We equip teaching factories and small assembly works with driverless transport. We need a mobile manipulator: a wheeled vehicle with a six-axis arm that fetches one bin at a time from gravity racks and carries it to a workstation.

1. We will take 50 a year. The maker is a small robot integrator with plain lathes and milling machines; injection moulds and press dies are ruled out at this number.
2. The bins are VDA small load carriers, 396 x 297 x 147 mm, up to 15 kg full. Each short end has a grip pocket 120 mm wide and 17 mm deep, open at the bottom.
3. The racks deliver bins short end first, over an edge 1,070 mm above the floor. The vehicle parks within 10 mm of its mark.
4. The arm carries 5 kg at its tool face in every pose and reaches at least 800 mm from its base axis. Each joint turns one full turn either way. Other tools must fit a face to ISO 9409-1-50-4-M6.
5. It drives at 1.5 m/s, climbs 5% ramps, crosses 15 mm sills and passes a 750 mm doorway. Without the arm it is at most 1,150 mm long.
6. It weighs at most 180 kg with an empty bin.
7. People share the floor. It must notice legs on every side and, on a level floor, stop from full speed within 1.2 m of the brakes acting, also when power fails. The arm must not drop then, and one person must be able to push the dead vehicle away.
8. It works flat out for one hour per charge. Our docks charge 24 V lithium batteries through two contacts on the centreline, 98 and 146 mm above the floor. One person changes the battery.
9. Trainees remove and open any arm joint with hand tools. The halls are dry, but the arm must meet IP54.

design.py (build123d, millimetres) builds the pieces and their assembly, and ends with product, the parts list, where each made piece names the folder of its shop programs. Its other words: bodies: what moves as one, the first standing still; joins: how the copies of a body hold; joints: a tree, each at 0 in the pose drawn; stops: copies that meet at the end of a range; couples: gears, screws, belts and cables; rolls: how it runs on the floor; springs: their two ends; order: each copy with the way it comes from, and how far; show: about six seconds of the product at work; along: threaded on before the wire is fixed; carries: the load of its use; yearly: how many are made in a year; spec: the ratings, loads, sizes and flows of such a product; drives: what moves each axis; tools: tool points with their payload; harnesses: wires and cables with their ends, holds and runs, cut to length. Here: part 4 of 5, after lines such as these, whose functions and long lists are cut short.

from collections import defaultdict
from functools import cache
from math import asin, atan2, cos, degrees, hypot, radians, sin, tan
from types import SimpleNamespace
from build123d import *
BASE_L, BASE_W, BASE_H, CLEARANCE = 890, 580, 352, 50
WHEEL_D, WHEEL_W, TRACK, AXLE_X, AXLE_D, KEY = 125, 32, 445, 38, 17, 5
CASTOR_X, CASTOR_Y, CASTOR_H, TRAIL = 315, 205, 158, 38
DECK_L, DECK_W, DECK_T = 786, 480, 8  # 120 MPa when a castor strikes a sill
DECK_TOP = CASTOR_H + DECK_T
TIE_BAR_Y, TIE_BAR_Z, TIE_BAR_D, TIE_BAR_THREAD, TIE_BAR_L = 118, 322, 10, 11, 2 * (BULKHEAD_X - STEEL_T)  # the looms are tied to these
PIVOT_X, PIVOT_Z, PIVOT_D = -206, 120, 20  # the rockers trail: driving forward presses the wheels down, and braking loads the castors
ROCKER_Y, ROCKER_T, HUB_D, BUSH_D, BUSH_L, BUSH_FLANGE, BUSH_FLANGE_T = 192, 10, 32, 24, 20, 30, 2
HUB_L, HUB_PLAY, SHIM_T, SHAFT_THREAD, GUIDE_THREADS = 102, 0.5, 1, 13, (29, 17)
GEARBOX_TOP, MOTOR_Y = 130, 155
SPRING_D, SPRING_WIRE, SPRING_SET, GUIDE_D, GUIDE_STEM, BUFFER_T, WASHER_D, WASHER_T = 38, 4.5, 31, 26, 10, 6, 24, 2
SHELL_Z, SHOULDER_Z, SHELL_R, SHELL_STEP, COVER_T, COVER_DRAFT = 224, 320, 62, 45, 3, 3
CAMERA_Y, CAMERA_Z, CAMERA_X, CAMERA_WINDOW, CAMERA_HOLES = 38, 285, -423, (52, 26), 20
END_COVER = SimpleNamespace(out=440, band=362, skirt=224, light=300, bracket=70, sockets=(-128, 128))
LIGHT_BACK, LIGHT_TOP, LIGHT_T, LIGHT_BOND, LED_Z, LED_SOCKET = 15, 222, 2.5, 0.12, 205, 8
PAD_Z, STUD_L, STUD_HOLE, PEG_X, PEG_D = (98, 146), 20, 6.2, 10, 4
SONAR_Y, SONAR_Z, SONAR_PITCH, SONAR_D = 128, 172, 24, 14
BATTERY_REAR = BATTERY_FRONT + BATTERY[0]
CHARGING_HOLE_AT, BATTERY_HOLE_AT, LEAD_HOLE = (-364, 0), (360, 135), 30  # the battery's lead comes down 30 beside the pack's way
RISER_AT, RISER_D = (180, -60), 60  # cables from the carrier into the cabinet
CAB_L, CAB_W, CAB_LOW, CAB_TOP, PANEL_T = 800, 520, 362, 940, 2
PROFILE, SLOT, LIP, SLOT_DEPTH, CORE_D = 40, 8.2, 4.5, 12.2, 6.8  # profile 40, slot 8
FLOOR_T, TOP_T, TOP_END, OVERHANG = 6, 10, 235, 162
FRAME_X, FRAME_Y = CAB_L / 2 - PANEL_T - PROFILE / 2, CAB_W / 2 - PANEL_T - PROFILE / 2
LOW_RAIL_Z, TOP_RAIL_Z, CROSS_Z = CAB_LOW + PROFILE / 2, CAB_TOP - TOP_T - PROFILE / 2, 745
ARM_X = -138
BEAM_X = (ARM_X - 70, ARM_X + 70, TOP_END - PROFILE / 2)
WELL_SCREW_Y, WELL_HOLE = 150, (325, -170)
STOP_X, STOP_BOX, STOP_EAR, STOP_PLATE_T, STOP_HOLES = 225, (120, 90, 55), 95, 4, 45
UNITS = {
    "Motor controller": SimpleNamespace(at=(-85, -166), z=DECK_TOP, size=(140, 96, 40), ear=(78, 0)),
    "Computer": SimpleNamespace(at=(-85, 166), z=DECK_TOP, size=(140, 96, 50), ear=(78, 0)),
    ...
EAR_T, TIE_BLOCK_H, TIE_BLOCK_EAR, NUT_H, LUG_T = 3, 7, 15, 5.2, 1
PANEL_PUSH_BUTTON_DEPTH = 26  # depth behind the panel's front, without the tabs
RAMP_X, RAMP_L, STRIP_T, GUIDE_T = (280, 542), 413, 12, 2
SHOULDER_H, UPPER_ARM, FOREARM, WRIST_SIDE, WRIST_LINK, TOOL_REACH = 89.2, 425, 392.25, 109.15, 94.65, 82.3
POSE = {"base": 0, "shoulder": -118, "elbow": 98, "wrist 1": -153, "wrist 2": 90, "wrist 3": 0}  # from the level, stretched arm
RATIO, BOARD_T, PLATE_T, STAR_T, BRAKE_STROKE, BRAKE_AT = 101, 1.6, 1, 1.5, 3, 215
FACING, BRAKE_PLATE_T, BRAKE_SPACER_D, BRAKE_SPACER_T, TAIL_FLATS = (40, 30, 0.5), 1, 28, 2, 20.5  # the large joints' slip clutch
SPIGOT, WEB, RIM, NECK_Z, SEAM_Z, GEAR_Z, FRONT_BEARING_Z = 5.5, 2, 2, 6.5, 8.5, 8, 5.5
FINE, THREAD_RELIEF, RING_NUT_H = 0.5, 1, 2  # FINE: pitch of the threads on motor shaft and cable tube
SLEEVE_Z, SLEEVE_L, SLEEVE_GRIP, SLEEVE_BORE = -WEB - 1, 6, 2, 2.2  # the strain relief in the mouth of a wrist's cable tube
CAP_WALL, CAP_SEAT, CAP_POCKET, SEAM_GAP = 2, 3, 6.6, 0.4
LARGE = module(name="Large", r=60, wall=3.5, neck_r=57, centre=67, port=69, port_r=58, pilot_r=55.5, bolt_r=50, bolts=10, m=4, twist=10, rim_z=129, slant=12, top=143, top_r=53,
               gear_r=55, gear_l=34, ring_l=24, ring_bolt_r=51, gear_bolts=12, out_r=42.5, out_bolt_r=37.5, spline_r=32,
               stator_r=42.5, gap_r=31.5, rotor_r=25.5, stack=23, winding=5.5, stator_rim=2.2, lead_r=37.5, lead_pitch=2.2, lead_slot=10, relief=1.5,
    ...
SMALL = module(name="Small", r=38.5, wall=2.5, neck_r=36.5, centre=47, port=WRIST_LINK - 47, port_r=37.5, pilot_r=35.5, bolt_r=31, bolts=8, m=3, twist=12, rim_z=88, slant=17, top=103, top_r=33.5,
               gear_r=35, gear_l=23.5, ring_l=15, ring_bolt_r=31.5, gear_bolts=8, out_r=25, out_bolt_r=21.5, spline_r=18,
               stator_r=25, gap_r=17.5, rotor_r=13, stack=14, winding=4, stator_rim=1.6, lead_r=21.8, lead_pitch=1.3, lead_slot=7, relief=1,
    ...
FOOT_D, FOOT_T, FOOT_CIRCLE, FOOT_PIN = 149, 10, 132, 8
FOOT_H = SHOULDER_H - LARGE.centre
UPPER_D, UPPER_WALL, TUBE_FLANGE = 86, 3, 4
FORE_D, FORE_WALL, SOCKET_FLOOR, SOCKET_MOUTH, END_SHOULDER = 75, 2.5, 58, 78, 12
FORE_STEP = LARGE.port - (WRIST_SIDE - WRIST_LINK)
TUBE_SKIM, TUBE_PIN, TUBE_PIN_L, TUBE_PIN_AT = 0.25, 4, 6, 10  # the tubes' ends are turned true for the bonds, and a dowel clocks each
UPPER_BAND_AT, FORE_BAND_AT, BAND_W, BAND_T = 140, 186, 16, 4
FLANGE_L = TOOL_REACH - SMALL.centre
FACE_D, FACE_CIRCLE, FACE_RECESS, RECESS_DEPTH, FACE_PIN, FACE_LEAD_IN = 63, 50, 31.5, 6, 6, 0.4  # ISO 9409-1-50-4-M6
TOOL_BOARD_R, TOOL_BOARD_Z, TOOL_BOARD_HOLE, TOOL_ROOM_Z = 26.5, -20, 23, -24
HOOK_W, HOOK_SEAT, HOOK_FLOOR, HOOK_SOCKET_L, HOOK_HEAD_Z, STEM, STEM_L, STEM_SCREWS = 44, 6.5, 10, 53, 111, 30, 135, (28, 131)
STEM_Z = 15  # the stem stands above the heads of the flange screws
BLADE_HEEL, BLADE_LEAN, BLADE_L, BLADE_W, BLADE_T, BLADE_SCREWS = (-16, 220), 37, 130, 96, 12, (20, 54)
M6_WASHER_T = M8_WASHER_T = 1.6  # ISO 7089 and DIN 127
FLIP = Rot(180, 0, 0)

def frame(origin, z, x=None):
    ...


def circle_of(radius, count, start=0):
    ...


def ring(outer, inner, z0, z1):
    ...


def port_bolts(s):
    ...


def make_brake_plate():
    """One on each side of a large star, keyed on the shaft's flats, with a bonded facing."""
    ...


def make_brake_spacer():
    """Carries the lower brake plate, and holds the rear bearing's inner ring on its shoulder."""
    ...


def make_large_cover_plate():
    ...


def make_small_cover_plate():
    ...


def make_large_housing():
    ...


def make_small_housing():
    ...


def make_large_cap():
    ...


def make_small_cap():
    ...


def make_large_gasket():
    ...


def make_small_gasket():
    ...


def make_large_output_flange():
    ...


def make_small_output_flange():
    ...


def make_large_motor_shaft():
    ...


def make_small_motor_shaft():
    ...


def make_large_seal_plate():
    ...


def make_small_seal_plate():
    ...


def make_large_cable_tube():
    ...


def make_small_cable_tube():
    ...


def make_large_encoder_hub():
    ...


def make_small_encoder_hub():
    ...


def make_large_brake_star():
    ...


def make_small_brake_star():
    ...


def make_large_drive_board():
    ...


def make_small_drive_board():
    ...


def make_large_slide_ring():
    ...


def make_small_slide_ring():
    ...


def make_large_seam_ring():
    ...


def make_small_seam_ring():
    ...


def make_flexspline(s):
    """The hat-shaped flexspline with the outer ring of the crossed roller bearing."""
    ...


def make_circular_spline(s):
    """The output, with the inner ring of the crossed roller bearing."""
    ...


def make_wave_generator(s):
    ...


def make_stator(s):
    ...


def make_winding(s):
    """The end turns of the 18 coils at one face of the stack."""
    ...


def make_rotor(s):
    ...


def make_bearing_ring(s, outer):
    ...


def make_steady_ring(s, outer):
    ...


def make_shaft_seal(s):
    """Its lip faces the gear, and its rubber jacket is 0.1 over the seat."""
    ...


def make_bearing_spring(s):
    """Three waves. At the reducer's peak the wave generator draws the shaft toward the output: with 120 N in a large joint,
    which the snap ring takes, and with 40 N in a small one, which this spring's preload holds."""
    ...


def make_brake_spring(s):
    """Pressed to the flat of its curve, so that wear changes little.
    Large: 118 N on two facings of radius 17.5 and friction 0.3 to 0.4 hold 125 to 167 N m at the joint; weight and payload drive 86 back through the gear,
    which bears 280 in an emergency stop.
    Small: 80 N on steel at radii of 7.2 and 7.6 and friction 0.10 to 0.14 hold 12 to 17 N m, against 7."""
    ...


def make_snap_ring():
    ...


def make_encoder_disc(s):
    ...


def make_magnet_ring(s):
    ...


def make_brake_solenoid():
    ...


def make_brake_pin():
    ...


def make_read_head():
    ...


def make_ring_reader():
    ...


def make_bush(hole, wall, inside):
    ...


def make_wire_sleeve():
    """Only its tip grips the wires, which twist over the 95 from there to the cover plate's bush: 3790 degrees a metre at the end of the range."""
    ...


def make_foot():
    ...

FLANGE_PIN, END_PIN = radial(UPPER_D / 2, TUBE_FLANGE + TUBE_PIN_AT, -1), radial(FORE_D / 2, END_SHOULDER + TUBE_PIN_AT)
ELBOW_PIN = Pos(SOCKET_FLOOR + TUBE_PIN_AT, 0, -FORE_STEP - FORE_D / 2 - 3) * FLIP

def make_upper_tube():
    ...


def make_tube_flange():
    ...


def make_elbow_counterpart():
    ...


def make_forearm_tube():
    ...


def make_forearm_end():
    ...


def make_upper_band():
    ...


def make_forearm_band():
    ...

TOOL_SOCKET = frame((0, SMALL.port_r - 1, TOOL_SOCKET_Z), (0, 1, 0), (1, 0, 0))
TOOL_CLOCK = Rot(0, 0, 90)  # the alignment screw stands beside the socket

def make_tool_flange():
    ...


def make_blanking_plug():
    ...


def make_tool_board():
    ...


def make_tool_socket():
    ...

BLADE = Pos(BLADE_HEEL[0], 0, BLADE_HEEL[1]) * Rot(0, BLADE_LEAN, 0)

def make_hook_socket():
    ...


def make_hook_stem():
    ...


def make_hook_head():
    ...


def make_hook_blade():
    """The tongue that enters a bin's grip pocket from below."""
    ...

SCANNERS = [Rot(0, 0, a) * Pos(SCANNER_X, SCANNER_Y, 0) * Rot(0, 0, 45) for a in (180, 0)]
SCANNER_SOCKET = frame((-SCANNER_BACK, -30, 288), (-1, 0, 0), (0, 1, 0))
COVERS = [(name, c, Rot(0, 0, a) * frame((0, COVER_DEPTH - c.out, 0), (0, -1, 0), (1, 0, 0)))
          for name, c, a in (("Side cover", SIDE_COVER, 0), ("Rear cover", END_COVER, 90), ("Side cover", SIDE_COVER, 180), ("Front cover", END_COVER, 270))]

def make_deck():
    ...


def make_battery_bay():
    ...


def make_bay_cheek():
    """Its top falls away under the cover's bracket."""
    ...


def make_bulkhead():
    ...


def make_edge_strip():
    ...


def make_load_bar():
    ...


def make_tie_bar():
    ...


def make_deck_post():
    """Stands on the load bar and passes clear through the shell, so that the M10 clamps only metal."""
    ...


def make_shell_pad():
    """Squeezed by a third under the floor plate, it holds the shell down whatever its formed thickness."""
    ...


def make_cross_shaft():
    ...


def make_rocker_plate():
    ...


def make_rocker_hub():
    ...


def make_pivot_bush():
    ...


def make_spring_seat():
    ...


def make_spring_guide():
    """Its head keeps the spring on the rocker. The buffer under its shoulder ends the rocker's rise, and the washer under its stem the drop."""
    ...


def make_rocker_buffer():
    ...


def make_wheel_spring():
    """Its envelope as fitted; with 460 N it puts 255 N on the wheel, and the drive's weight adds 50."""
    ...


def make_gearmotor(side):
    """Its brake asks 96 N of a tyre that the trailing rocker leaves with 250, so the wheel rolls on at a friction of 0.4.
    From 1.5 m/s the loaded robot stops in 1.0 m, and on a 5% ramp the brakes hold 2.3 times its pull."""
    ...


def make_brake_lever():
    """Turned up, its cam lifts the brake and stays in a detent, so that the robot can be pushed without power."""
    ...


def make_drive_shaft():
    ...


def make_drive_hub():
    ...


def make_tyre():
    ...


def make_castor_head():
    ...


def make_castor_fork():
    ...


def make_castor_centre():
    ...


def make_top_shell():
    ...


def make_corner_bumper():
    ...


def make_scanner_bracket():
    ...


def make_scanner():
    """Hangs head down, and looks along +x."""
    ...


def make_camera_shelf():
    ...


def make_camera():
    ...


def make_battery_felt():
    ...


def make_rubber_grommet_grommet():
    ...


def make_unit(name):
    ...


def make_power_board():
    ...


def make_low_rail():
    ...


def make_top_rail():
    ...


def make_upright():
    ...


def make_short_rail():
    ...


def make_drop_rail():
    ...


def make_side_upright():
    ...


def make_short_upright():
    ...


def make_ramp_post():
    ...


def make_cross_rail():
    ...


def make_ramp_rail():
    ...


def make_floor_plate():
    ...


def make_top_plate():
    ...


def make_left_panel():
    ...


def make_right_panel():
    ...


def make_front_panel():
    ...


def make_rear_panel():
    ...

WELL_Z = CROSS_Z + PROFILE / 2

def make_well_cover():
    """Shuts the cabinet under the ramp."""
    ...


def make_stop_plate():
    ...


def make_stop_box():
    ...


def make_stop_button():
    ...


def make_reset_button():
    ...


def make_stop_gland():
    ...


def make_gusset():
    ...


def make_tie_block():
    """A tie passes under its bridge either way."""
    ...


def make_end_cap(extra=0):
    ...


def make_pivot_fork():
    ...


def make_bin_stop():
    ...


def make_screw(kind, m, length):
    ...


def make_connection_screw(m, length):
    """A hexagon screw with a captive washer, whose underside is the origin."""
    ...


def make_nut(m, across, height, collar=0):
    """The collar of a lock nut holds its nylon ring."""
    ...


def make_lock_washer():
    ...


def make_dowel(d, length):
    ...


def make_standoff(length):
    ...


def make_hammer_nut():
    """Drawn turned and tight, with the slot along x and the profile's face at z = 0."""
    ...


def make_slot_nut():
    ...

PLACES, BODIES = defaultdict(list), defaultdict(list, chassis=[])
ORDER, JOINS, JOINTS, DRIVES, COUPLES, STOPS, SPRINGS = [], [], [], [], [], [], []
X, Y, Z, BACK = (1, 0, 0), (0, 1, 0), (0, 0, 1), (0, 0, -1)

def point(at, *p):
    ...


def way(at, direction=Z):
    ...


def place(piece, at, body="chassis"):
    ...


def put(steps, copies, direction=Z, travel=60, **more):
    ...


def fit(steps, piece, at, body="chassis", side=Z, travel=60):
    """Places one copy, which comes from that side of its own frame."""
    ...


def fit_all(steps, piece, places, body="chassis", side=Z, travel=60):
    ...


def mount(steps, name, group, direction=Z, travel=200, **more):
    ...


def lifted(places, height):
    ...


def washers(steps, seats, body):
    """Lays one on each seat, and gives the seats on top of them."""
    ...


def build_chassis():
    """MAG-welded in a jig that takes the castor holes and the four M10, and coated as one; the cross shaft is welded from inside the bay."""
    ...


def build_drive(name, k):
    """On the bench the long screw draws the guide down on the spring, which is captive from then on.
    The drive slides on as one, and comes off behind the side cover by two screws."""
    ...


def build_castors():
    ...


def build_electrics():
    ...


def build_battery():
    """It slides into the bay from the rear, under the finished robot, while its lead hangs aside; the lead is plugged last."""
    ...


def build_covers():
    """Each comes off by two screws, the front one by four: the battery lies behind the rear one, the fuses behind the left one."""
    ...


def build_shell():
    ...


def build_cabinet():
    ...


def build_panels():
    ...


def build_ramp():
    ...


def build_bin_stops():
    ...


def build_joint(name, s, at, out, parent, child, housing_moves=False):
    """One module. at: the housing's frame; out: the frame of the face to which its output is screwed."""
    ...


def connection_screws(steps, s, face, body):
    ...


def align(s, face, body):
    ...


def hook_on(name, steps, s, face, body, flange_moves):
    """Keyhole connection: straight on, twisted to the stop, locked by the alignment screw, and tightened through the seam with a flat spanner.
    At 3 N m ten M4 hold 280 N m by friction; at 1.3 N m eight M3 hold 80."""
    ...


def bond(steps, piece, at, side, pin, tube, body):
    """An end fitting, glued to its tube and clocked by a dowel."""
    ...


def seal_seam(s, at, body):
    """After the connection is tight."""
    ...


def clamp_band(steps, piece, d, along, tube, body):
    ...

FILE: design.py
def build_arm():
    turn = lambda joint, offset: Rot(0, 0, POSE[joint] + offset)
    foot = Pos(ARM_X, 0, CAB_TOP + FOOT_H)
    pins = fit_all(ORDER, "Dowel 8x20", [Pos(ARM_X, 0, CAB_TOP - TOP_T) * p for p in circle_of(FOOT_CIRCLE / 2, 2, 90)])
    JOINS.extend([pin, "Top plate-1", "press"] for pin in pins)
    fit(ORDER, "Foot", foot)
    fit_all(ORDER, "Cap screw M8x20", [foot * Pos(0, 0, FOOT_T - FOOT_H) * p for p in circle_of(FOOT_CIRCLE / 2, 4, 45)])
    connection_screws(ORDER, LARGE, foot, "chassis")
    base = build_joint("base", LARGE, foot * turn("base", -90), foot, "chassis", "shoulder link", True)
    connection_screws(base.steps, LARGE, base.port, base.body)
    hook_on("base joint", base.steps, LARGE, foot, "chassis", True)
    shoulder = build_joint("shoulder", LARGE, base.port * turn("shoulder", 90), base.port, "shoulder link", "upper arm", True)
    hook_on("shoulder joint", shoulder.steps, LARGE, base.port, base.body, True)

    at = shoulder.at * Pos(UPPER_ARM, 0, 0) * Rot(0, 0, 180)
    elbow, steps = build_joint("elbow", LARGE, at, at * turn("elbow", -180), "upper arm", "forearm"), []
    tube = fit(steps, "Upper tube", shoulder.port * Pos(0, 0, TUBE_FLANGE), "upper arm")
    clamp_band(steps, "Upper band", UPPER_D, shoulder.port * Pos(0, 0, UPPER_BAND_AT), tube, "upper arm")
    for j in (shoulder, elbow):
        bond(steps, "Tube flange", j.port, BACK, FLANGE_PIN, tube, "upper arm")
    for name, group, j in (("upper tube", steps, shoulder), ("elbow joint", elbow.steps, elbow)):
        mount(ORDER, name, group, way(shoulder.port))
        for seat in (j.port * Pos(0, 0, TUBE_FLANGE) * p for p in port_bolts(LARGE)):
            ORDER.append({"put": [place("Hexagon screw M4x16", seat, "upper arm")], "path": [way(seat, (0, 0, 100)), way(seat, (150, 0, 0))]})
        align(LARGE, j.port, "upper arm")

    at, along, steps = elbow.out * Pos(FOREARM, 0, SMALL.centre - FORE_STEP) * Rot(0, 180, 0), elbow.out * frame((0, 0, -FORE_STEP), X, BACK), []
    wrists = [build_joint("wrist 1", SMALL, at, at * turn("wrist 1", 180), "forearm", "wrist 1 link")]
    tube = fit(steps, "Forearm tube", along * Pos(0, 0, SOCKET_FLOOR), "forearm")
    clamp_band(steps, "Forearm band", FORE_D, along * Pos(0, 0, FORE_BAND_AT), tube, "forearm")
    bond(steps, "Elbow counterpart", elbow.out, (-1, 0, 0), ELBOW_PIN, tube, "forearm")
    bond(steps, "Forearm end", wrists[0].port, BACK, END_PIN, tube, "forearm")
    connection_screws(steps, LARGE, elbow.out, "forearm")
    hook_on("forearm tube", steps, LARGE, elbow.out, "forearm", False)
    for n, clock, child in ((2, Pos(), "wrist 2 link"), (3, TOOL_CLOCK, "tool")):
        at = wrists[-1].out * SMALL.port_frame.inverse()
        wrists.append(build_joint(f"wrist {n}", SMALL, at, at * turn(f"wrist {n}", 0) * clock, f"wrist {n - 1} link", child))
    for j in wrists:
        connection_screws(j.steps, SMALL, j.port, j.body)
        hook_on(f"{j.name} joint", j.steps, SMALL, j.port, j.body, False)

    at, steps = wrists[-1].out * TOOL_CLOCK.inverse(), []
    fit(steps, "Tool flange", at, "tool")
    fit(steps, "Tool board", at * Pos(0, 0, TOOL_BOARD_Z), "tool")
    fit_all(steps, "Cap screw M2.5x6", [at * Pos(0, 0, TOOL_BOARD_Z + BOARD_T) * p for p in circle_of(TOOL_BOARD_HOLE, 2)], "tool")
    fit(steps, "Tool socket", at * TOOL_SOCKET, "tool")
    JOINS.append([fit(steps, "Blanking plug", at * Pos(0, 0, RECESS_DEPTH - FLANGE_L) * FLIP, "tool"), "Tool flange-1", "press"])
    connection_screws(steps, SMALL, at, "tool")
    hook_on("tool flange", steps, SMALL, wrists[-1].out, "tool", False)

    joints = [base, shoulder, elbow, *wrists]
    seal_seam(SMALL, wrists[0].port, "forearm")
    for j in joints:
        seal_seam(j.s, j.at, j.body)
        put(ORDER, [place(f"{j.s.name} gasket", j.at * j.s.rim_plane.location, j.body)], way(j.at))
        fit(ORDER, f"{j.s.name} cap", j.at, j.body)
        fit_all(ORDER, "Button screw M3x8", [j.at * Pos(0, 0, j.s.cap_seat + CAP_SEAT) * p for p in j.s.posts], j.body)
    return joints


def build_hook(at):
    fit(ORDER, "Dowel 6x12", at * Pos(0, FACE_CIRCLE / 2, -6), "tool")
    JOINS.append(["Dowel 6x12-1", "Tool flange-1", "press"])
    fit(ORDER, "Hook socket", at, "tool")
    fit_all(ORDER, "Cap screw M6x16", washers(ORDER, [at * Pos(0, 0, HOOK_SEAT) * p for p in circle_of(FACE_CIRCLE / 2, 4, 45)], "tool"), "tool")
    fit(ORDER, "Hook stem", at * Pos(0, 0, STEM_Z), "tool")
    head = fit(ORDER, "Hook head", at, "tool")
    fit_all(ORDER, "Cap screw M6x55", washers(ORDER, [at * frame((0, -HOOK_W / 2, z), (0, -1, 0)) for z in STEM_SCREWS], "tool"), "tool", travel=80)
    fit_all(ORDER, "Lock nut M6", washers(ORDER, [at * frame((0, HOOK_W / 2, z), Y) for z in STEM_SCREWS], "tool"), "tool")
    seats = [at * BLADE * Pos(x, 0, 0) for x in BLADE_SCREWS]
    JOINS.extend([insert, head, "press"] for insert in fit_all(ORDER, "Insert M5", seats, "tool"))  # knurled and set hot
    fit(ORDER, "Hook blade", at * BLADE, "tool")
    fit_all(ORDER, "Countersunk screw M5x20", lifted(seats, BLADE_T), "tool")


TIE_BLOCKS = [*(frame((FRAME_X - PROFILE / 2, -FRAME_Y, z), (-1, 0, 0), Z) for z in (520, 650)), frame((BEAM_X[1], 0, TOP_RAIL_Z - PROFILE / 2), BACK, Y)]
BIN_STOPS = [Pos(x, FRAME_Y, CAB_TOP - TOP_T) for x in RAMP_X]
STOP_AT = frame((STOP_X, -CAB_W / 2 - STOP_PLATE_T, TOP_RAIL_Z), (0, -1, 0), X)
STOP_GLAND = STOP_AT * frame((STOP_BOX[0] / 2, -5, 22), X, Y)
build_chassis()
build_drive("left", -1)
build_drive("right", 1)
build_castors()
build_electrics()
build_shell()
build_cabinet()
ARM = build_arm()
TOOL_FACE = PLACES["Tool flange"][0] * Pos(0, 0, -FLANGE_L) * Rot(0, 180, 0)
build_hook(TOOL_FACE)
build_bin_stops()
build_panels()
build_ramp()
build_battery()
build_covers()


# 24 V, 32 A with every load at its rating: battery (40 A fuse), isolator, power board, on 10 mm2. The board's fuses feed
#   the contactor pair and motor controller (17 A, fuse 30, 6 mm2) and, behind its relay, the arm's converter (11 A, fuse 30, 6 mm2),
#   computer, router and safety controller with the wheel brakes (3.5 A, fuse 5) and the four LED strips and the buzzer (0.8 A, fuse 2).
# Peaks don't add up, as the safety controller frees the arm only while the wheels stand: the converter takes 27 A at most, the motor controller 30.
# Charging, 10 A: contacts, the isolator's second pole, ideal diode, fuse 15. With the isolator off the board is dead, on the dock too.
# The button in the rear cover pulls the relay in, which then holds itself; at a second press the computer shuts down and drops it.
# 48 V, 5 A mean and 12 A for a second: converter, control box (8 A time-lag fuse), then from drive board to drive board beside the RS-485 pair.
#   The elbow's board feeds the wrists and the tool board (24 V, 0.6 A) through a 3 A time-lag fuse.
# Wheel motors and their encoders: motor controller, which gives each 8.5 A without end, 25 A for 2 s, brakes with 6 N m at most, and cuts a stalled one off.
# Wheel brakes, 24 V and 0.4 A each: two safe outputs of the safety controller, which break both poles. A switch at each release lever bars driving while it is up.
# Cameras and ultrasonic sensors: 5 V and data from the computer, which also sets the strips' colour and sounds the buzzer.
# Joint motors: the bridge of their own drive board, by three leads. Brake solenoid and both encoders of a joint are soldered to that board.
# Scanners, stop button and each wheel's safety encoder: two channels each into the safety controller. It picks the scanners' field by the speed,
#   1.4 m ahead at 1.5 m/s and still at 1.2, from which a stop down a 5% ramp takes 1.07 m. To stop, it takes the motor controller's torque off on two channels, drops both contactors, lets the wheel brakes fall in,
#   and opens the control box's emergency stop or safeguard inputs. It takes the wheels' standstill for the robot's only 2 s later.
SOCKETS, HARNESSES = [], []
MOUTHS = {"XT60": (16, 8.7, 8), "XT90": (21.5, 10.5, 10), "SB50": (36, 16.5, 15), "USB-A": (13, 6, 12), "USB-C": (9, 3.4, 6.5), "RJ45": (14, 13.5, 13), "M17": (17, 17, 10),
          "JST XH 4": (12.8, 6.2, 5), "JST XH 7": (20.3, 6.2, 5), "Micro-Fit 2x1": (7.4, 4.4, 6), "Micro-Fit 2x2": (7.4, 7.4, 6), "Micro-Fit 2x5": (16.4, 7.4, 6),
          "pluggable 3.81 4": (16.5, 11.5, 6), "pluggable 3.81 6": (24, 11.5, 6), "pluggable 3.81 8": (31.8, 11.5, 6)}
AMPS = {"J2": 11, "J3": 17, "J5": 1.3, "J6": 2, "J7": 0.2, "J8": 0.25, "J9": 0.125, "J10": 0.125, "J11": 0.25}  # out of the power board's plugs
TOOL_LOOP = ((8, 160, -13), (18, 160, -11), (22, 205, -7), (18, 250, -4))  # radius, angle, z: the slack that lets the tool flange be plugged while it is held 45 off
FREE_LENGTHS = {
    "Battery lead": [420], "Main feed": [330], "Contactor feed": [235], "Drive feed": [140, 105, 110, 125], "Charging lead": [385, 165, 160, 345, 115, 100],
    "Charging feed": [370], "Computer supply": [370, 125], "Safety controller supply": [150, 315], "Router supply": [175, 320, 145, 175], "Left light": [130],
    "Rear light": [285, 200], "Right light": [200, 360], "Front light": [240, 125, 115, 180], "Converter feed": [470], "Control box feed": [155],
    "Left motor lead": [260], "Left encoder lead": [230], "Left safety lead": [220, 280, 110], "Right motor lead": [250, 335], "Right encoder lead": [225, 315],
    "Right safety lead": [320], "Motor data": [340], "Safety data": [135, 150], "Router link": [310], "Camera 1 lead": [265, 135], "Camera 2 lead": [235, 125],
    "Ultrasonic 1 lead": [345], "Ultrasonic 2 lead": [295, 270, 160], "Power button lead": [305, 55, 160], "Power board control": [170, 325],
    "Front scanner lead": [175, 350, 125], "Rear scanner lead": [120, 150], "Contactor control": [290, 120], "Arm link": [610], "Arm stop link": [535],
    "Stop box lead": [710, 135, 520], "Base motor leads": [80], "Shoulder motor leads": [80], "Elbow motor leads": [80], "Wrist 1 motor leads": [65],
    "Wrist 2 motor leads": [65], "Wrist 3 motor leads": [65], "Arm cable": [445, 255, 60, 70], "Shoulder wires": [47, 36, 180, 60, 70],
    "Upper arm wires": [47, 36, 376, 47, 36], "Forearm wires": [70, 70, 545, 36, 25], "Wrist 2 wires": [38, 40, 104, 33, 36, 25],
    "Wrist 3 wires": [38, 40, 104, 33, 36, 25], "Tool wires": [38, 40, 104, 70], "Tool socket leads": [30], "Torque off lead": [410, 50, 170],
}


def terminal(copy, by, at, **more):
    """The z of at points out, and its x along the pins."""
    return {"on": copy, "by": by, "at": point(at), "out": way(at), "row": way(at, X), **more}


def socket(unit, by, at, **more):
    SOCKETS.append((unit, at, MOUTHS[by]))
    return terminal(f"{unit}-1", by, at, **more)


def top_socket(unit, by, x, y, **more):
    u = UNITS[unit]
    return socket(unit, by, Pos(u.at[0] + x, u.at[1] + y, u.z + u.size[2]), **more)


def box_socket(by, y, z):
    u = UNITS["Control box"]
    return socket("Control box", by, frame((u.at[0] + u.size[0] / 2, y, z), X, Y))


def power(ref, **more):
    return {"board": "Power board-1", "ref": ref, "keyed": "numbered sleeve", **more}


def tie(side, x, d, angle=0):
    """On the left (-1) or right tie bar, at that angle from its underside."""
    r = (TIE_BAR_D + d) / 2 + 0.3
    return {"tie": f"Tie bar-{(side + 3) // 2}", "at": point(Pos(x, side * TIE_BAR_Y, TIE_BAR_Z) * Rot(angle, 0, 0), 0, 0, -r), "along": X}


def block_tie(n, d, along):
    return {"tie": f"Tie block-{n}", "at": point(TIE_BLOCKS[n - 1], 0, 0, TIE_BLOCK_H + d / 2 + 0.3), "along": along}


def harness(name, after, ends, holds, runs, **content):
    """A run is (cover, its ends, holds and points in turn); the free lengths go in between."""
    lengths, laid = iter(FREE_LENGTHS.get(name, ())), []
    for cover, *stations in runs:
        via = [v for station in stations[:-1] for v in ([station, next(lengths, 0)] if isinstance(station, str) else [station])] + stations[-1:]
        laid.append({"via": via, "cover": cover} if cover else via)
    HARNESSES.append({"name": name, "after": after, "ends": ends, "holds": holds, "runs": laid, **content})


def lead(name, a, b, *stations, wires=(), cable=None, cover=None, after="@cameras"):
    """From one end to another. wires: (net, pin at a, pin at b, size and colour, amps)."""
    holds = {f"t{k}": s for k, s in enumerate(stations) if isinstance(s, dict)}
    content = {"cables": [{**cable, "from": "a", "to": "b"}]} if cable else {"wires": [[net, f"a.{p}", f"b.{q}", size, amps] for net, p, q, size, amps in wires]}
    harness(name, after, {"a": a, "b": b}, holds, [(cover, "a", *(f"t{k}" if isinstance(s, dict) else s for k, s in enumerate(stations)), "b")], **content)


def heavy(net, size, amps):
    return [("GND", 1, 1, f"{size} silicone black", amps), (net, 2, 2, f"{size} silicone red", amps)]


def in_turn(size, *wires):
    """Pin for pin. wires: (net, colour, amps)."""
    return [(net, pin, pin, f"{size} {colour}", amps) for pin, (net, colour, amps) in enumerate(wires, 1)]


def light(net, size, amps):
    return [(net, 1, 1, f"{size} red", amps), ("GND", 2, 2, f"{size} black", amps)]


def control(d, *nets):
    colours = ("white", "brown", "green", "yellow", "grey", "pink", "blue", "red")
    return {"kind": f"{len(nets)}x0.25 cable", "d": d, "cores": [[net, str(k), str(k), colour, 0.4] for k, (net, colour) in enumerate(zip(nets, colours), 1)]}


def riser(dx, dy):
    return [(RISER_AT[0] + dx, RISER_AT[1] + dy, z) for z in (BASE_H - 12, CAB_LOW + 15)]


def through_deck(hole):
    """Upward."""
    return [(*hole, z) for z in (CASTOR_H - 10, DECK_TOP + 12)]


def wire_power():
    total = round(sum(AMPS.values()))
    lead("Battery lead", socket("Battery", "SB50", frame((BATTERY_REAR, 0, 86), X, Y), after="Battery clamp-1"), top_socket("Isolator", "XT90", 0, -33, keyed="male socket", mm2=10),
         (335, 25, 88), (352, 90, 116), *through_deck(BATTERY_HOLE_AT), (358, 115, 245), (342, 68, 280), wires=heavy("BATTERY", "10 mm2", total))
    lead("Main feed", top_socket("Isolator", "XT90", 0, -9, keyed="female socket", mm2=10), power("J1", mm2=10), (290, 82, 262), (245, 50, 262), (190, -75, 258),
         wires=heavy("+BATT", "10 mm2", total))
    lead("Contactor feed", power("J3"), top_socket("Contactor pair", "XT90", 0, -34, keyed="male socket"), (185, -165, 258), (288, -135, 275), wires=heavy("DRIVES", "6 mm2", AMPS["J3"]))
    lead("Drive feed", top_socket("Contactor pair", "XT90", 0, -10, keyed="female socket"), top_socket("Motor controller", "XT90", 55, 32), (288, -92, 290),
         *(tie(-1, x, 11, 30) for x in (230, 130, 25)), (-22, -130, 280), wires=heavy("SWITCHED", "6 mm2", AMPS["J3"]))
    studs = [frame((COVER_T + WASHER_T + NUT_H - END_COVER.out, 0, z), Y, X) for z in PAD_Z]
    harness("Charging lead", "@cameras", {"a": top_socket("Isolator", "XT60", 0, 35, keyed="male socket"),
                                          **{f"c{n}": terminal(f"Charging contact-{n}", "ring M6", at) for n, at in enumerate(studs, 1)}},
            {**{f"t{n}": tie(-1, x, 7.3, angle) for n, (x, angle) in enumerate(((100, 110), (-60, 90), (-205, 0)), 1)}, "y": {"at": (-382, 12, 122), "along": (-0.7, 0.2, -0.7)}},
            [(None, "a", (290, 112, 252), (220, 85, 262), (135, -60, 322), "t1", "t2", "t3", (-288, -85, 262), (-335, -15, 240), *through_deck(CHARGING_HOLE_AT)[::-1], "y"),
             *((None, "y", (-412, 48, z - 12), f"c{n}") for n, z in enumerate(PAD_Z, 1))],
            wires=[["GND", "a.1", "c1.1", "AWG14 silicone black", 10], ["PADS", "a.2", "c2.1", "AWG14 silicone red", 10]])
    lead("Charging feed", top_socket("Isolator", "XT60", 0, 14, keyed="female socket"), power("J4"), (290, 97, 245), (228, 62, 240), (150, -95, 240), wires=heavy("DOCK", "AWG14", 10))
    for name, ref, at, stations in (("Computer", "J5", (55, -34), [(95, -120, 270), (80, 40, 305), tie(1, 8, 3.5, -100)]),
                                    ("Safety controller", "J6", (0, -38), [(92, -158, 270), tie(-1, 115, 3, -30), (140, 60, 295)]),
                                    ("Router", "J7", (0, -22), [(98, -168, 275), tie(-1, 45, 3.5, -60), (-25, 0, 300),
                                                                tie(1, -110, 3.5, -110), tie(1, -248, 3.5, -110), (-290, 88, 280), (-322, 62, 235)])):
        lead(f"{name} supply", power(ref), top_socket(name, "Micro-Fit 2x1", *at), *stations, wires=light("LOGIC", "AWG20", AMPS[ref]))
    strips = (("Left", "Side LED strip-1", "J11", 0, [(45, -196, 222)]), ("Rear", "End LED strip-1", "J10", -128, [(335, -150, 222), (288, -155, 235), tie(-1, 165, 3.4, -90), (85, -165, 265)]),
              ("Right", "Side LED strip-2", "J8", 0, [(5, 185, 260), tie(1, 60, 3.4, 60), (84, 0, 285), (76, -125, 255)]),
              ("Front", "End LED strip-2", "J9", 128, [(-288, -135, 240), *(tie(-1, x, 3.4, -150) for x in (-220, -100, 10)), (66, -148, 275)]))
    for (name, copy, ref, x, stations), (_, _, at) in zip(strips, COVERS):
        lead(f"{name} light", terminal(copy, "JST XH 4", at * frame((x, LED_Z, -LIGHT_BACK - LIGHT_T - LED_SOCKET), BACK, X)), power(ref), *stations,
             wires=in_turn("AWG24", *((net, colour, AMPS[ref]) for net, colour in (("LIGHTS", "black"), ("RED", "red"), ("GREEN", "green"), ("BLUE", "blue")))), cover="ties")
    lead("Converter feed", power("J2"), top_socket("Converter", "XT90", -25, -70, after="Top plate-1"), (135, -160, 255), (182, -85, 290), *riser(10, -12), (200, -62, 480), (240, -42, 502),
         wires=heavy("ARM", "6 mm2", AMPS["J2"]))
    lead("Control box feed", top_socket("Converter", "XT60", -25, 60), box_socket("XT60", 100, 510), (240, 100, 500), wires=heavy("+48V", "AWG12", 5), after="Top plate-1")


def wire_wheels():
    """Each gear motor comes with three leads, which rise through the deck's slot in an arch that follows the rocker."""
    encoder = (("+5V", "brown", 0.05), ("0V", "white", 0.05), ("A", "green", 0.01), ("B", "yellow", 0.01))
    brake = (("BRAKE+", "orange", 0.4), ("BRAKE-", "violet", 0.4), ("LEVER1", "blue", 0.01), ("LEVER2", "black", 0.01))
    kinds = (("motor", 0, 4.8, "Motor controller", "XT60", in_turn("AWG12 silicone", ("M-", "black", 8.5), ("M+", "red", 8.5)), None),
             ("encoder", -16, 0.8, "Motor controller", "Micro-Fit 2x2", in_turn("AWG26 flex", *encoder), "braid"),
             ("safety", 16, 0.8, "Safety controller", "Micro-Fit 2x5", in_turn("AWG26 flex", *encoder, ("NOT_A", "grey", 0.01), ("NOT_B", "pink", 0.01), *brake), "braid"))
    routes = {"Left": (((22, 12), [(-12, -156, 272)]), ((50, -24), [(0, -184, 262)]), ((-34, -38), [tie(-1, 62, 4.3, -10), (95, -70, 305), (50, 60, 305), tie(1, 72, 4, -80)])),
              "Right": (((14, 34), [tie(1, -45, 9.2, 20), (-92, 70, 300), (-72, -95, 285)]), ((-16, 34), [tie(1, -12, 4, -20), (-45, 60, 285), (-98, -85, 262)]),
                        ((38, 34), [(70, 188, 285), (135, 208, 285)]))}
    for (name, ways), k in zip(routes.items(), (-1, 1)):
        for (kind, dy, pitch, unit, plug, wires, cover), (at, stations) in zip(kinds, ways):
            y = k * MOTOR_Y + dy
            lead(f"{name} {kind} lead", terminal(f"{name} gearmotor-1", "lead", Pos(AXLE_X, y, GEARBOX_TOP), pitch=pitch), top_socket(unit, plug, *at, keyed="cut length"),
                 (AXLE_X, y, 220), *stations, wires=wires, cover=cover)


def wire_signals():
    usb, ethernet = {"kind": "USB cable", "d": 4, "amps": 0.5}, {"kind": "Cat6", "d": 5}
    lead("Motor data", top_socket("Computer", "USB-A", -25, -34), top_socket("Motor controller", "USB-C", -50, 24), (-112, 100, 280), (-132, -105, 270), cable=usb)
    lead("Safety data", top_socket("Computer", "USB-A", 55, 18), top_socket("Safety controller", "USB-C", -36, 36), tie(1, 25, 4, 100), cable=usb)
    lead("Router link", top_socket("Router", "RJ45", 0, 20), top_socket("Computer", "RJ45", -20, -4), (-318, 106, 250), (-288, 128, 266), (-240, 150, 272), (-150, 168, 288), cable=ethernet)
    for n, y, stations in ((1, -CAMERA_Y, [(-345, 5, 292), (-328, 72, 298), (-288, 98, 300), tie(1, -225, 4, -70)]), (2, CAMERA_Y, [(-352, 75, 286), (-300, 122, 292), tie(1, -205, 4, 50)])):
        lead(f"Camera {n} lead", terminal(f"Depth camera-{n}", "USB-C", frame((CAMERA_X + 13, y, CAMERA_Z), X, Y)), top_socket("Computer", "USB-A", -55, 20 * n - 54), *stations, cable=usb)
    for n, k, stations in ((1, 1, [(-200, 172, 258)]), (2, -1, [tie(-1, -232, 3, 90), (-195, 0, 305), tie(1, -170, 3, -10), (-142, 185, 275)])):
        lead(f"Ultrasonic {n} lead", terminal(f"Ultrasonic sensor-{n}", "JST PH 4", frame((COVER_T + 10 - END_COVER.out, k * SONAR_Y, SONAR_Z), X, Y)),
             top_socket("Computer", "JST XH 4", -55, 20 * n - 8, keyed="numbered sleeve"), (-345, k * 140, 180), (-288, k * 152, 225), *stations,
             wires=in_turn("AWG26", ("+5V", "red", 0.02), ("TRIGGER", "yellow", 0.02), ("ECHO", "green", 0.02), ("0V", "black", 0.02)), cover="sleeve")
    lead("Power button lead", terminal("Power switch-1", "spade 2.8", PLACES["Power switch"][0] * Pos(0, 0, -PANEL_PUSH_BUTTON_DEPTH - 3) * FLIP, pitch=8),
         power("J12"), (362, -140, 188), (288, -148, 250), *(tie(-1, x, 2.4, -150) for x in (205, 150)), (122, -102, 255),
         wires=in_turn("AWG24", ("BUTTON", "blue", 0.04), ("GND", "black", 0.04)), cover="twisted")
    signals = zip("GND SENSE HOLD ON_RED ON_GREEN ON_BLUE ON_HORN".split(), "black white orange red green blue yellow".split())
    lead("Power board control", top_socket("Computer", "JST XH 7", 15, 30), power("J13"), tie(1, -10, 3.6, 170), (65, 20, 275), (85, -75, 245),
         wires=in_turn("AWG26", *((net, colour, 0.01) for net, colour in signals)), cover="sleeve")
    routes = (("Front", (-26, -14), [(-288, -122, 292), tie(-1, -185, 6.3, 60), (-80, 0, 325), tie(1, 42, 6.3)]), ("Rear", (26, 10), [(288, 126, 288), tie(1, 240, 6.3, 60)]))
    for n, ((name, place_on_top, stations), at) in enumerate(zip(routes, SCANNERS), 1):
        lead(f"{name} scanner lead", terminal(f"Laser scanner-{n}", "M12 8", at * SCANNER_SOCKET), top_socket("Safety controller", "pluggable 3.81 8", *place_on_top, keyed="coding pins"), *stations,
             cable=control(6.3, "+24V", "0V", "OSSD1", "OSSD2", "DATA+", "DATA-", "FIELD1", "FIELD2"))
    lead("Contactor control", top_socket("Contactor pair", "pluggable 3.81 4", 0, 25), top_socket("Safety controller", "pluggable 3.81 4", 34, -38, keyed="coding pins"),
         (322, -15, 295), (318, 70, 305), (285, 100, 298), tie(1, 222, 4.8, -30), cable=control(4.8, "COIL1", "COIL2", "MIRROR", "0V"))
    lead("Torque off lead", top_socket("Safety controller", "pluggable 3.81 4", -26, 10, keyed="coding pins"), top_socket("Motor controller", "pluggable 3.81 4", -52, -20),
         (98, 125, 292), (40, -40, 322), *(tie(-1, x, 4.8, 170) for x in (-30, -80)), (-128, -165, 295), cable=control(4.8, "STO1", "STO1_0V", "STO2", "STO2_0V"))
    lead("Arm link", top_socket("Computer", "RJ45", 22, -24), {**box_socket("RJ45", -95, 540), "after": "Top plate-1"}, (-40, 105, 280), (120, -60, 295), *riser(-10, -12), (195, -92, 490), cable=ethernet)
    lead("Arm stop link", top_socket("Safety controller", "pluggable 3.81 8", 22, -14, keyed="coding pins"), {**box_socket("pluggable 3.81 8", -45, 580), "after": "Top plate-1"},
         (150, 105, 285), (165, -15, 292), *riser(-10, 12), (190, -46, 535), cable=control(6.3, *(f"{stop}{contact}" for stop in ("STOP", "GUARD") for contact in ("1A", "1B", "2A", "2B"))))
    lead("Stop box lead", top_socket("Safety controller", "pluggable 3.81 6", 8, 34, keyed="coding pins"), terminal("Stop box gland-1", "screw", STOP_GLAND * Pos(0, 0, 16), pitch=0.5, after="@stop station"),
         (165, 135, 298), (188, -12, 290), *riser(10, 12), (225, -110, 420), (330, -225, 440), *({**block_tie(n, 5.6, Z), "after": "Top plate-1"} for n in (1, 2)),
         (*WELL_HOLE, WELL_Z - 20), (*WELL_HOLE, WELL_Z + 25), (322, -215, 954), (325, -262, 958), (332, -282, 925), cable=control(5.6, "NC1A", "NC1B", "NC2A", "NC2B", "RESET1", "RESET2"))


def polar(radius, angle, z):
    return radius * cos(radians(angle)), radius * sin(radians(angle)), z


def joint_end(j, tag, side, feed="J1"):
    """The power and bus plugs of one joint, as far as the bush over its axis ("centre") or the notch in its board ("port").
    End a is wired on the bench; end b is drawn through its joint, and plugged, as that goes on."""
    s, rise = j.s, j.s.board_top + j.s.arch
    refs, step = {"centre": (feed, "J2"), "port": ("J3", "J4")}[side], {"after": f"@{j.name} joint"} if tag == "b" else {}
    if side == "centre":
        hold = {"by": j.bush, "at": point(j.at, 0, 0, s.plate_z + PLATE_T / 2), "along": way(j.at)}
        arches = [[polar(s.plugs[ref][0] / 2, s.plugs[ref][1], rise + s.m + 1)] for ref in refs]
        if s is LARGE:  # clear of the cover plate's edge
            arches[1].insert(0, polar(*s.plugs["J2"], s.plate_z + 2))
        if feed == "J6":
            arches[0].insert(0, polar(s.plugs[feed][0] + 4, s.plugs[feed][1] - 3, s.plate_z + 2))
    else:
        hold = {"at": point(j.at, s.board_r - 1.5, -3, s.board_top), "along": way(j.at)}
        arches = [[polar(s.plugs[ref][0] + 3, s.plugs[ref][1] / 2 - 3, rise - drop)] for ref, drop in zip(refs, (0, s.arch / 3))]
    ends = {tag + kind: {"board": j.board, "ref": ref, "fitted_in_place": side == "centre", **step} for kind, ref in zip(("_power", "_bus"), refs)}
    return ends, {tag: hold | step}, [(cover, end, *(point(j.at, *p) for p in arch), tag) for cover, end, arch in zip((None, "twisted"), ends, arches)], [f"{end}.{pin}" for end in ends for pin in (1, 2)]


def plug_end(tag, end):
    return {tag: end}, {}, [], [f"{tag}.{pin}" for pin in (1, 2, 3, 4)]


def arm_link(name, after, a, b, size, amps, *runs, plus="+48V", **holds):
    kinds = ((plus, f"{size} PTFE flex red", amps), ("GND", f"{size} PTFE flex black", amps), ("BUS_A", "AWG26 PTFE flex white", 0.05), ("BUS_B", "AWG26 PTFE flex black", 0.05))
    harness(name, after, a[0] | b[0], a[1] | b[1] | holds, [*a[2], *runs, *b[2]], wires=[[net, p, q, wire, load] for (net, wire, load), p, q in zip(kinds, a[3], b[3])])


def wire_arm():
    base, shoulder, elbow, *wrists = ARM
    for j in ARM:
        s, size = j.s, "AWG16" if j.s is LARGE else "AWG22"
        radius, angle = s.plugs["J5"]
        lead(f"{j.name.capitalize()} motor leads", terminal(j.winding, "lead", j.at * frame((s.lead_r, 0, s.stack_top + s.winding), Z, Y), pitch=s.lead_pitch),
             {"board": j.board, "ref": "J5", "fitted_in_place": True, "after": j.bush}, point(j.at, s.stator_r + 2, 0, s.wall_top),
             point(j.at, s.board_r + 0.5, 2, s.board_z - 3), point(j.at, s.board_r, 3, s.board_top + s.arch / 2), point(j.at, *polar(radius + 4, 0.6 * angle, s.board_top + s.arch)),
             wires=[(net, n, n, f"{size} PTFE {colour}", 8.5 if s is LARGE else 1.6) for n, (net, colour) in enumerate(zip("UVW", ("blue", "green", "yellow")), 1)], after=j.winding)
    mouth = lambda j: point(j.at, 0, 0, -WEB)
    arm_link("Arm cable", "Foot-1", plug_end("a", box_socket("M17", 30, 700)), joint_end(base, "b", "centre"), "AWG18", 5,
             ("sleeve", "a", (222, 25, 740), (205, 15, 825), (150, 5, 855), "t"), (None, "t", (ARM_X, 0, CAB_TOP - 20), mouth(base), "b"), t=block_tie(3, 4.5, X))
    arm_link("Shoulder wires", base.bush, joint_end(base, "a", "port"), joint_end(shoulder, "b", "centre"), "AWG18", 4.5, (None, "a", mouth(shoulder), "b"))
    arm_link("Upper arm wires", shoulder.bush, joint_end(shoulder, "a", "port"), joint_end(elbow, "b", "port"), "AWG18", 3.5, ("braid", "a", point(shoulder.port), point(elbow.port), "b"))
    arm_link("Forearm wires", elbow.bush, joint_end(elbow, "a", "centre", "J6"), joint_end(wrists[0], "b", "port"), "AWG22", 2.5,
             (None, "a", mouth(elbow), point(elbow.out, 40, 0, 5 - FORE_STEP), point(wrists[0].port), "b"), plus="+48V_WRISTS>+48V")
    sleeve = lambda j: {"by": j.sleeve, "at": point(j.at, 0, 0, SLEEVE_Z - SLEEVE_L + SLEEVE_GRIP / 2), "along": way(j.at)}
    for j, onward, amps in zip(wrists, wrists[1:], (1.8, 1.1)):
        arm_link(f"{onward.name.capitalize()} wires", j.bush, joint_end(j, "a", "centre"), joint_end(onward, "b", "port"), "AWG26", amps, (None, "a", "m", "b"), m=sleeve(j))
    last, flange = wrists[-1], PLACES["Tool flange"][0]
    loop = [point(flange, *polar(*p)) for p in TOOL_LOOP]
    arm_link("Tool wires", last.bush, joint_end(last, "a", "centre"), plug_end("b", {"board": "Tool board-1", "ref": "J1"}), "AWG26", 0.4,
             (None, "a", "m", *loop, "b"), m=sleeve(last))
    pins = zip("AI0 AI1 DI1 DI0 TOOL_24V DO1 DO0 GND".split(), "white brown green yellow grey pink blue red".split())
    lead("Tool socket leads", terminal("Tool socket-1", "lead", PLACES["Tool socket"][0] * Pos(0, 0, -7) * FLIP, pitch=0.5), {"board": "Tool board-1", "ref": "J2", "fitted_in_place": True},
         wires=[(net, n, n, f"AWG28 PTFE {colour}", 0.6 if n in (5, 8) else 0.1) for n, (net, colour) in enumerate(pins, 1)], after="Tool socket-1")


wire_power()
wire_wheels()
wire_signals()
wire_arm()


def copies(piece, shape):
    return [at * shape for at in PLACES[piece]]


if __name__ == "__main__":
    assembly = Compound(children=[
        *copies("Deck", make_deck()),  # Deck
        *copies("Battery bay", make_battery_bay()),  # Battery bay
        *copies("Bay cheek", make_bay_cheek()),  # Bay cheek
        *copies("Cross shaft", make_cross_shaft()),  # Cross shaft
        *copies("Bulkhead", make_bulkhead()),  # Bulkhead
        *copies("Load bar", make_load_bar()),  # Load bar
        *copies("Battery felt", make_battery_felt()),  # Battery felt
        *copies("Rocker plate", make_rocker_plate()),  # Rocker plate
        *copies("Rocker hub", make_rocker_hub()),  # Rocker hub
        *copies("Spring seat", make_spring_seat()),  # Spring seat
        *copies("Pivot bush", make_pivot_bush()),  # Pivot bush
        *copies("Left gearmotor", make_gearmotor(-1)),  # Left gearmotor
        *copies("Gearmotor shaft", make_drive_shaft()),  # Gearmotor shaft
        *copies("Brake lever", make_brake_lever()),  # Brake lever
        *copies("Button screw M6x16", make_screw("ISO7380", 6, 16)),  # Button screw M6x16
        *copies("Drive wheel hub", make_drive_hub()),  # Drive wheel hub
        *copies("Drive wheel tyre", make_tyre()),  # Drive wheel tyre
        *copies("End washer", ring(WASHER_D, 6.4, 0, WASHER_T)),  # End washer
        *copies("Lock washer", make_lock_washer()),  # Lock washer
        *copies("Button screw M6x12", make_screw("ISO7380", 6, 12)),  # Button screw M6x12
        *copies("Wheel spring", make_wheel_spring()),  # Wheel spring
        *copies("Spring guide", make_spring_guide()),  # Spring guide
        *copies("Rocker buffer", make_rocker_buffer()),  # Rocker buffer
        *copies("Thrust washer", ring(28, PIVOT_D + 0.1, 0, SHIM_T)),  # Thrust washer
        *copies("Pivot washer", ring(BUSH_FLANGE, 6.4, 0, WASHER_T)),  # Pivot washer
        *copies("Button screw M6x30", make_screw("ISO7380", 6, 30)),  # Button screw M6x30
        *copies("Countersunk screw M6x20", make_screw("ISO10642", 6, 20)),  # Countersunk screw M6x20
        *copies("Right gearmotor", make_gearmotor(1)),  # Right gearmotor
        *copies("Castor head", make_castor_head()),  # Castor head
        *copies("Castor fork", make_castor_fork()),  # Castor fork
        *copies("Castor centre", make_castor_centre()),  # Castor centre
        *copies("Castor tyre", make_tyre()),  # Castor tyre
        *copies("Cap screw M10x20", make_screw("ISO4762", 10, 20)),  # Cap screw M10x20
        *copies("Deck grommet", make_bush(LEAD_HOLE, DECK_T, LEAD_HOLE - 6)),  # Deck grommet
        *copies("Edge strip", make_edge_strip()),  # Edge strip
        *copies("Motor controller", make_unit("Motor controller")),  # Motor controller
        *copies("Cap screw M5x8", make_screw("ISO4762", 5, 8)),  # Cap screw M5x8
        *copies("Computer", make_unit("Computer")),  # Computer
        *copies("Safety controller", make_unit("Safety controller")),  # Safety controller
        *copies("Router", make_unit("Router")),  # Router
        *copies("Contactor pair", make_unit("Contactor pair")),  # Contactor pair
        *copies("Isolator", make_unit("Isolator")),  # Isolator
        *copies("Standoff M3x12", make_standoff(12)),  # Standoff M3x12
        *copies("Power board", make_power_board()),  # Power board
        *copies("Button screw M3x8", make_screw("ISO7380", 3, 8)),  # Button screw M3x8
        *copies("Tie bar", make_tie_bar()),  # Tie bar
        *copies("Cap screw M5x12", make_screw("ISO4762", 5, 12)),  # Cap screw M5x12
        *copies("Laser scanner", make_scanner()),  # Laser scanner
        *copies("Scanner bracket", make_scanner_bracket()),  # Scanner bracket
        *copies("Corner bumper", make_corner_bumper()),  # Corner bumper
        *copies("Camera shelf", make_camera_shelf()),  # Camera shelf
        *copies("Depth camera", make_camera()),  # Depth camera

        *copies("Lock nut M5", make_nut(5, 8, 4.7, 1.5)),  # Lock nut M5
        *copies("Top shell", make_top_shell()),  # Top shell
        *copies("Low rail", make_low_rail()),  # Low rail
        *copies("Upright", make_upright()),  # Upright
        *copies("Cap screw M8x45", make_screw("ISO4762", 8, 45)),  # Cap screw M8x45
        *copies("Cross rail", make_cross_rail()),  # Cross rail
        *copies("Top rail", make_top_rail()),  # Top rail
        *copies("Short rail", make_short_rail()),  # Short rail
        *copies("Drop rail", make_drop_rail()),  # Drop rail
        *copies("Side upright", make_side_upright()),  # Side upright
        *copies("Short upright", make_short_upright()),  # Short upright
        *copies("Ramp post", make_ramp_post()),  # Ramp post
        *copies("Slot nut", make_slot_nut()),  # Slot nut
        *copies("Hammer nut", make_hammer_nut()),  # Hammer nut
        *copies("Tie block", make_tie_block()),  # Tie block
        *copies("Floor plate", make_floor_plate()),  # Floor plate
        *copies("Riser grommet", make_bush(RISER_D, FLOOR_T, RISER_D - 6)),  # Riser grommet
        *copies("Deck post", make_deck_post()),  # Deck post
        *copies("Shell pad", make_shell_pad()),  # Shell pad
        *copies("Cap screw M10x25", make_screw("ISO4762", 10, 25)),  # Cap screw M10x25
        *copies("Control box", make_unit("Control box")),  # Control box
        *copies("Converter", make_unit("Converter")),  # Converter
        *copies("Top plate", make_top_plate()),  # Top plate
        *copies("Arm grommet", make_bush(LEAD_HOLE, TOP_T, LEAD_HOLE - 6)),  # Arm grommet
        *copies("Button screw M6x20", make_screw("ISO7380", 6, 20)),  # Button screw M6x20
        *copies("Well cover", make_well_cover()),  # Well cover
        *copies("Grommet", make_rubber_grommet_grommet()),  # Grommet
        *copies("Gusset", make_gusset()),  # Gusset
        *copies("Pivot fork", make_pivot_fork()),  # Pivot fork
        *copies("Button screw M8x20", make_screw("ISO7380", 8, 20)),  # Button screw M8x20
        *copies("End cap", make_end_cap()),  # End cap
        *copies("Dowel 8x20", make_dowel(8, 20)),  # Dowel 8x20
        *copies("Foot", make_foot()),  # Foot
        *copies("Cap screw M8x20", make_screw("ISO4762", 8, 20)),  # Cap screw M8x20
        *copies("Hexagon screw M4x14", make_connection_screw(4, 14)),  # Hexagon screw M4x14
        *copies("Large housing", make_large_housing()),  # Large housing
        *copies("Large stator", make_stator(LARGE)),  # Large stator
        *copies("Large winding", make_winding(LARGE)),  # Large winding
        *copies("Large motor shaft", make_large_motor_shaft()),  # Large motor shaft
        *copies("Large rotor", make_rotor(LARGE)),  # Large rotor
        *copies("Large bearing inner", make_bearing_ring(LARGE, False)),  # Large bearing inner
        *copies("Large bearing outer", make_bearing_ring(LARGE, True)),  # Large bearing outer
        *copies("Snap ring", make_snap_ring()),  # Snap ring
        *copies("Large seal plate", make_large_seal_plate()),  # Large seal plate
        *copies("Large shaft seal", make_shaft_seal(LARGE)),  # Large shaft seal
        *copies("Large flexspline", make_flexspline(LARGE)),  # Large flexspline
        *copies("Large circular spline", make_circular_spline(LARGE)),  # Large circular spline
        *copies("Large wave generator", make_wave_generator(LARGE)),  # Large wave generator
        *copies("Cap screw M4x30", make_screw("ISO4762", 4, 30)),  # Cap screw M4x30
        *copies("Large bearing spring", make_bearing_spring(LARGE)),  # Large bearing spring
        *copies("Large output flange", make_large_output_flange()),  # Large output flange
        *copies("Large cable tube", make_large_cable_tube()),  # Large cable tube
        *copies("Cap screw M4x12", make_screw("ISO4762", 4, 12)),  # Cap screw M4x12
        *copies("Brake spacer", make_brake_spacer()),  # Brake spacer
        *copies("Brake plate", make_brake_plate()),  # Brake plate
        *copies("Brake facing", ring(*FACING[:2], 0, FACING[2])),  # Brake facing
        *copies("Large brake star", make_large_brake_star()),  # Large brake star
        *copies("Large brake spring", make_brake_spring(LARGE)),  # Large brake spring
        *copies("Large encoder hub", make_large_encoder_hub()),  # Large encoder hub
        *copies("Large drive board", make_large_drive_board()),  # Large drive board
        *copies("Brake solenoid", make_brake_solenoid()),  # Brake solenoid
        *copies("Brake pin", make_brake_pin()),  # Brake pin
        *copies("Brake pin spring", ring(5, 4.2, 0, 3)),  # Brake pin spring
        *copies("Ring reader", make_ring_reader()),  # Ring reader
        *copies("Large encoder disc", make_encoder_disc(LARGE)),  # Large encoder disc
        *copies("Read head", make_read_head()),  # Read head
        *copies("Cap screw M2.5x16", make_screw("ISO4762", 2.5, 16)),  # Cap screw M2.5x16
        *copies("Large magnet ring", make_magnet_ring(LARGE)),  # Large magnet ring
        *copies("Large steady inner", make_steady_ring(LARGE, False)),  # Large steady inner
        *copies("Large steady outer", make_steady_ring(LARGE, True)),  # Large steady outer
        *copies("Large ring nut", make_nut(LARGE.steady[0], LARGE.ring_nut, RING_NUT_H)),  # Large ring nut
        *copies("Standoff M3x20", make_standoff(20)),  # Standoff M3x20
        *copies("Large cover plate", make_large_cover_plate()),  # Large cover plate
        *copies("Wire bush", make_bush(8, PLATE_T, 3.4)),  # Wire bush
        *copies("Upper tube", make_upper_tube()),  # Upper tube
        *copies("Upper band", make_upper_band()),  # Upper band
        *copies("Cap screw M3x20", make_screw("ISO4762", 3, 20)),  # Cap screw M3x20
        *copies("Lock nut M3", make_nut(3, 5.5, 2.4, 1.6)),  # Lock nut M3
        *copies("Tube flange", make_tube_flange()),  # Tube flange
        *copies("Hexagon screw M4x16", make_connection_screw(4, 16)),  # Hexagon screw M4x16
        *copies("Dowel 4x6", make_dowel(TUBE_PIN, TUBE_PIN_L)),  # Dowel 4x6
        *copies("Small housing", make_small_housing()),  # Small housing
        *copies("Small stator", make_stator(SMALL)),  # Small stator
        *copies("Small winding", make_winding(SMALL)),  # Small winding
        *copies("Small motor shaft", make_small_motor_shaft()),  # Small motor shaft
        *copies("Small rotor", make_rotor(SMALL)),  # Small rotor
        *copies("Small bearing inner", make_bearing_ring(SMALL, False)),  # Small bearing inner
        *copies("Small bearing outer", make_bearing_ring(SMALL, True)),  # Small bearing outer
        *copies("Small seal plate", make_small_seal_plate()),  # Small seal plate
        *copies("Small shaft seal", make_shaft_seal(SMALL)),  # Small shaft seal
        *copies("Small flexspline", make_flexspline(SMALL)),  # Small flexspline
        *copies("Small circular spline", make_circular_spline(SMALL)),  # Small circular spline
        *copies("Small wave generator", make_wave_generator(SMALL)),  # Small wave generator
        *copies("Small bearing spring", make_bearing_spring(SMALL)),  # Small bearing spring
        *copies("Small output flange", make_small_output_flange()),  # Small output flange
        *copies("Small cable tube", make_small_cable_tube()),  # Small cable tube
        *copies("Cap screw M3x12", make_screw("ISO4762", 3, 12)),  # Cap screw M3x12
        *copies("Small brake star", make_small_brake_star()),  # Small brake star
        *copies("Small brake spring", make_brake_spring(SMALL)),  # Small brake spring
        *copies("Small encoder hub", make_small_encoder_hub()),  # Small encoder hub
        *copies("Small drive board", make_small_drive_board()),  # Small drive board
        *copies("Small encoder disc", make_encoder_disc(SMALL)),  # Small encoder disc
        *copies("Small magnet ring", make_magnet_ring(SMALL)),  # Small magnet ring
        *copies("Small steady inner", make_steady_ring(SMALL, False)),  # Small steady inner
        *copies("Small steady outer", make_steady_ring(SMALL, True)),  # Small steady outer
        *copies("Small ring nut", make_nut(SMALL.steady[0], SMALL.ring_nut, RING_NUT_H)),  # Small ring nut
        *copies("Standoff M3x15", make_standoff(15)),  # Standoff M3x15
        *copies("Small cover plate", make_small_cover_plate()),  # Small cover plate
        *copies("Standoff M3x6", make_standoff(6)),  # Standoff M3x6
        *copies("Wire sleeve", make_wire_sleeve()),  # Wire sleeve
        *copies("Forearm tube", make_forearm_tube()),  # Forearm tube
        *copies("Forearm band", make_forearm_band()),  # Forearm band
        *copies("Elbow counterpart", make_elbow_counterpart()),  # Elbow counterpart
        *copies("Forearm end", make_forearm_end()),  # Forearm end
        *copies("Hexagon screw M3x14", make_connection_screw(3, 14)),  # Hexagon screw M3x14
        *copies("Tool flange", make_tool_flange()),  # Tool flange
        *copies("Tool board", make_tool_board()),  # Tool board
        *copies("Cap screw M2.5x6", make_screw("ISO4762", 2.5, 6)),  # Cap screw M2.5x6
        *copies("Tool socket", make_tool_socket()),  # Tool socket
        *copies("Blanking plug", make_blanking_plug()),  # Blanking plug
        *copies("Small slide ring", make_small_slide_ring()),  # Small slide ring
        *copies("Small seam ring", make_small_seam_ring()),  # Small seam ring
        *copies("Large slide ring", make_large_slide_ring()),  # Large slide ring
        *copies("Large seam ring", make_large_seam_ring()),  # Large seam ring
        *copies("Large gasket", make_large_gasket()),  # Large gasket
        *copies("Large cap", make_large_cap()),  # Large cap
        *copies("Small gasket", make_small_gasket()),  # Small gasket
        *copies("Small cap", make_small_cap()),  # Small cap
        *copies("Dowel 6x12", make_dowel(6, 12)),  # Dowel 6x12
        *copies("Hook socket", make_hook_socket()),  # Hook socket
        *copies("Washer M6", ring(12, 6.4, 0, M6_WASHER_T)),  # Washer M6
        *copies("Cap screw M6x16", make_screw("ISO4762", 6, 16)),  # Cap screw M6x16
        *copies("Hook stem", make_hook_stem()),  # Hook stem
        *copies("Hook head", make_hook_head()),  # Hook head
        *copies("Cap screw M6x55", make_screw("ISO4762", 6, 55)),  # Cap screw M6x55
        *copies("Lock nut M6", make_nut(6, 10, NUT_H, 1.8)),  # Lock nut M6
        *copies("Insert M5", ring(6, 5, -10, 0)),  # Insert M5
        *copies("Hook blade", make_hook_blade()),  # Hook blade
        *copies("Countersunk screw M5x20", make_screw("ISO10642", 5, 20)),  # Countersunk screw M5x20
        *copies("Bin stop", make_bin_stop()),  # Bin stop
        *copies("Washer M8", ring(16, 8.4, 0, M8_WASHER_T)),  # Washer M8
        *copies("Right panel", make_right_panel()),  # Right panel
        *copies("Panel screw M6x12", make_screw("flanged", 6, 12)),  # Panel screw M6x12
        *copies("Left panel", make_left_panel()),  # Left panel
        *copies("Stop box", make_stop_box()),  # Stop box
        *copies("Stop button", make_stop_button()),  # Stop button
        *copies("Reset button", make_reset_button()),  # Reset button
        *copies("Stop box gland", make_stop_gland()),  # Stop box gland
        *copies("Stop plate", make_stop_plate()),  # Stop plate
        *copies("Countersunk screw M4x10", make_screw("ISO10642", 4, 10)),  # Countersunk screw M4x10
        *copies("Panel screw M6x16", make_screw("flanged", 6, 16)),  # Panel screw M6x16
        *copies("Front panel", make_front_panel()),  # Front panel
        *copies("Button screw M8x12", make_screw("ISO7380", 8, 12)),  # Button screw M8x12
        *copies("Rear panel", make_rear_panel()),  # Rear panel
        *copies("Ramp rail", make_ramp_rail()),  # Ramp rail
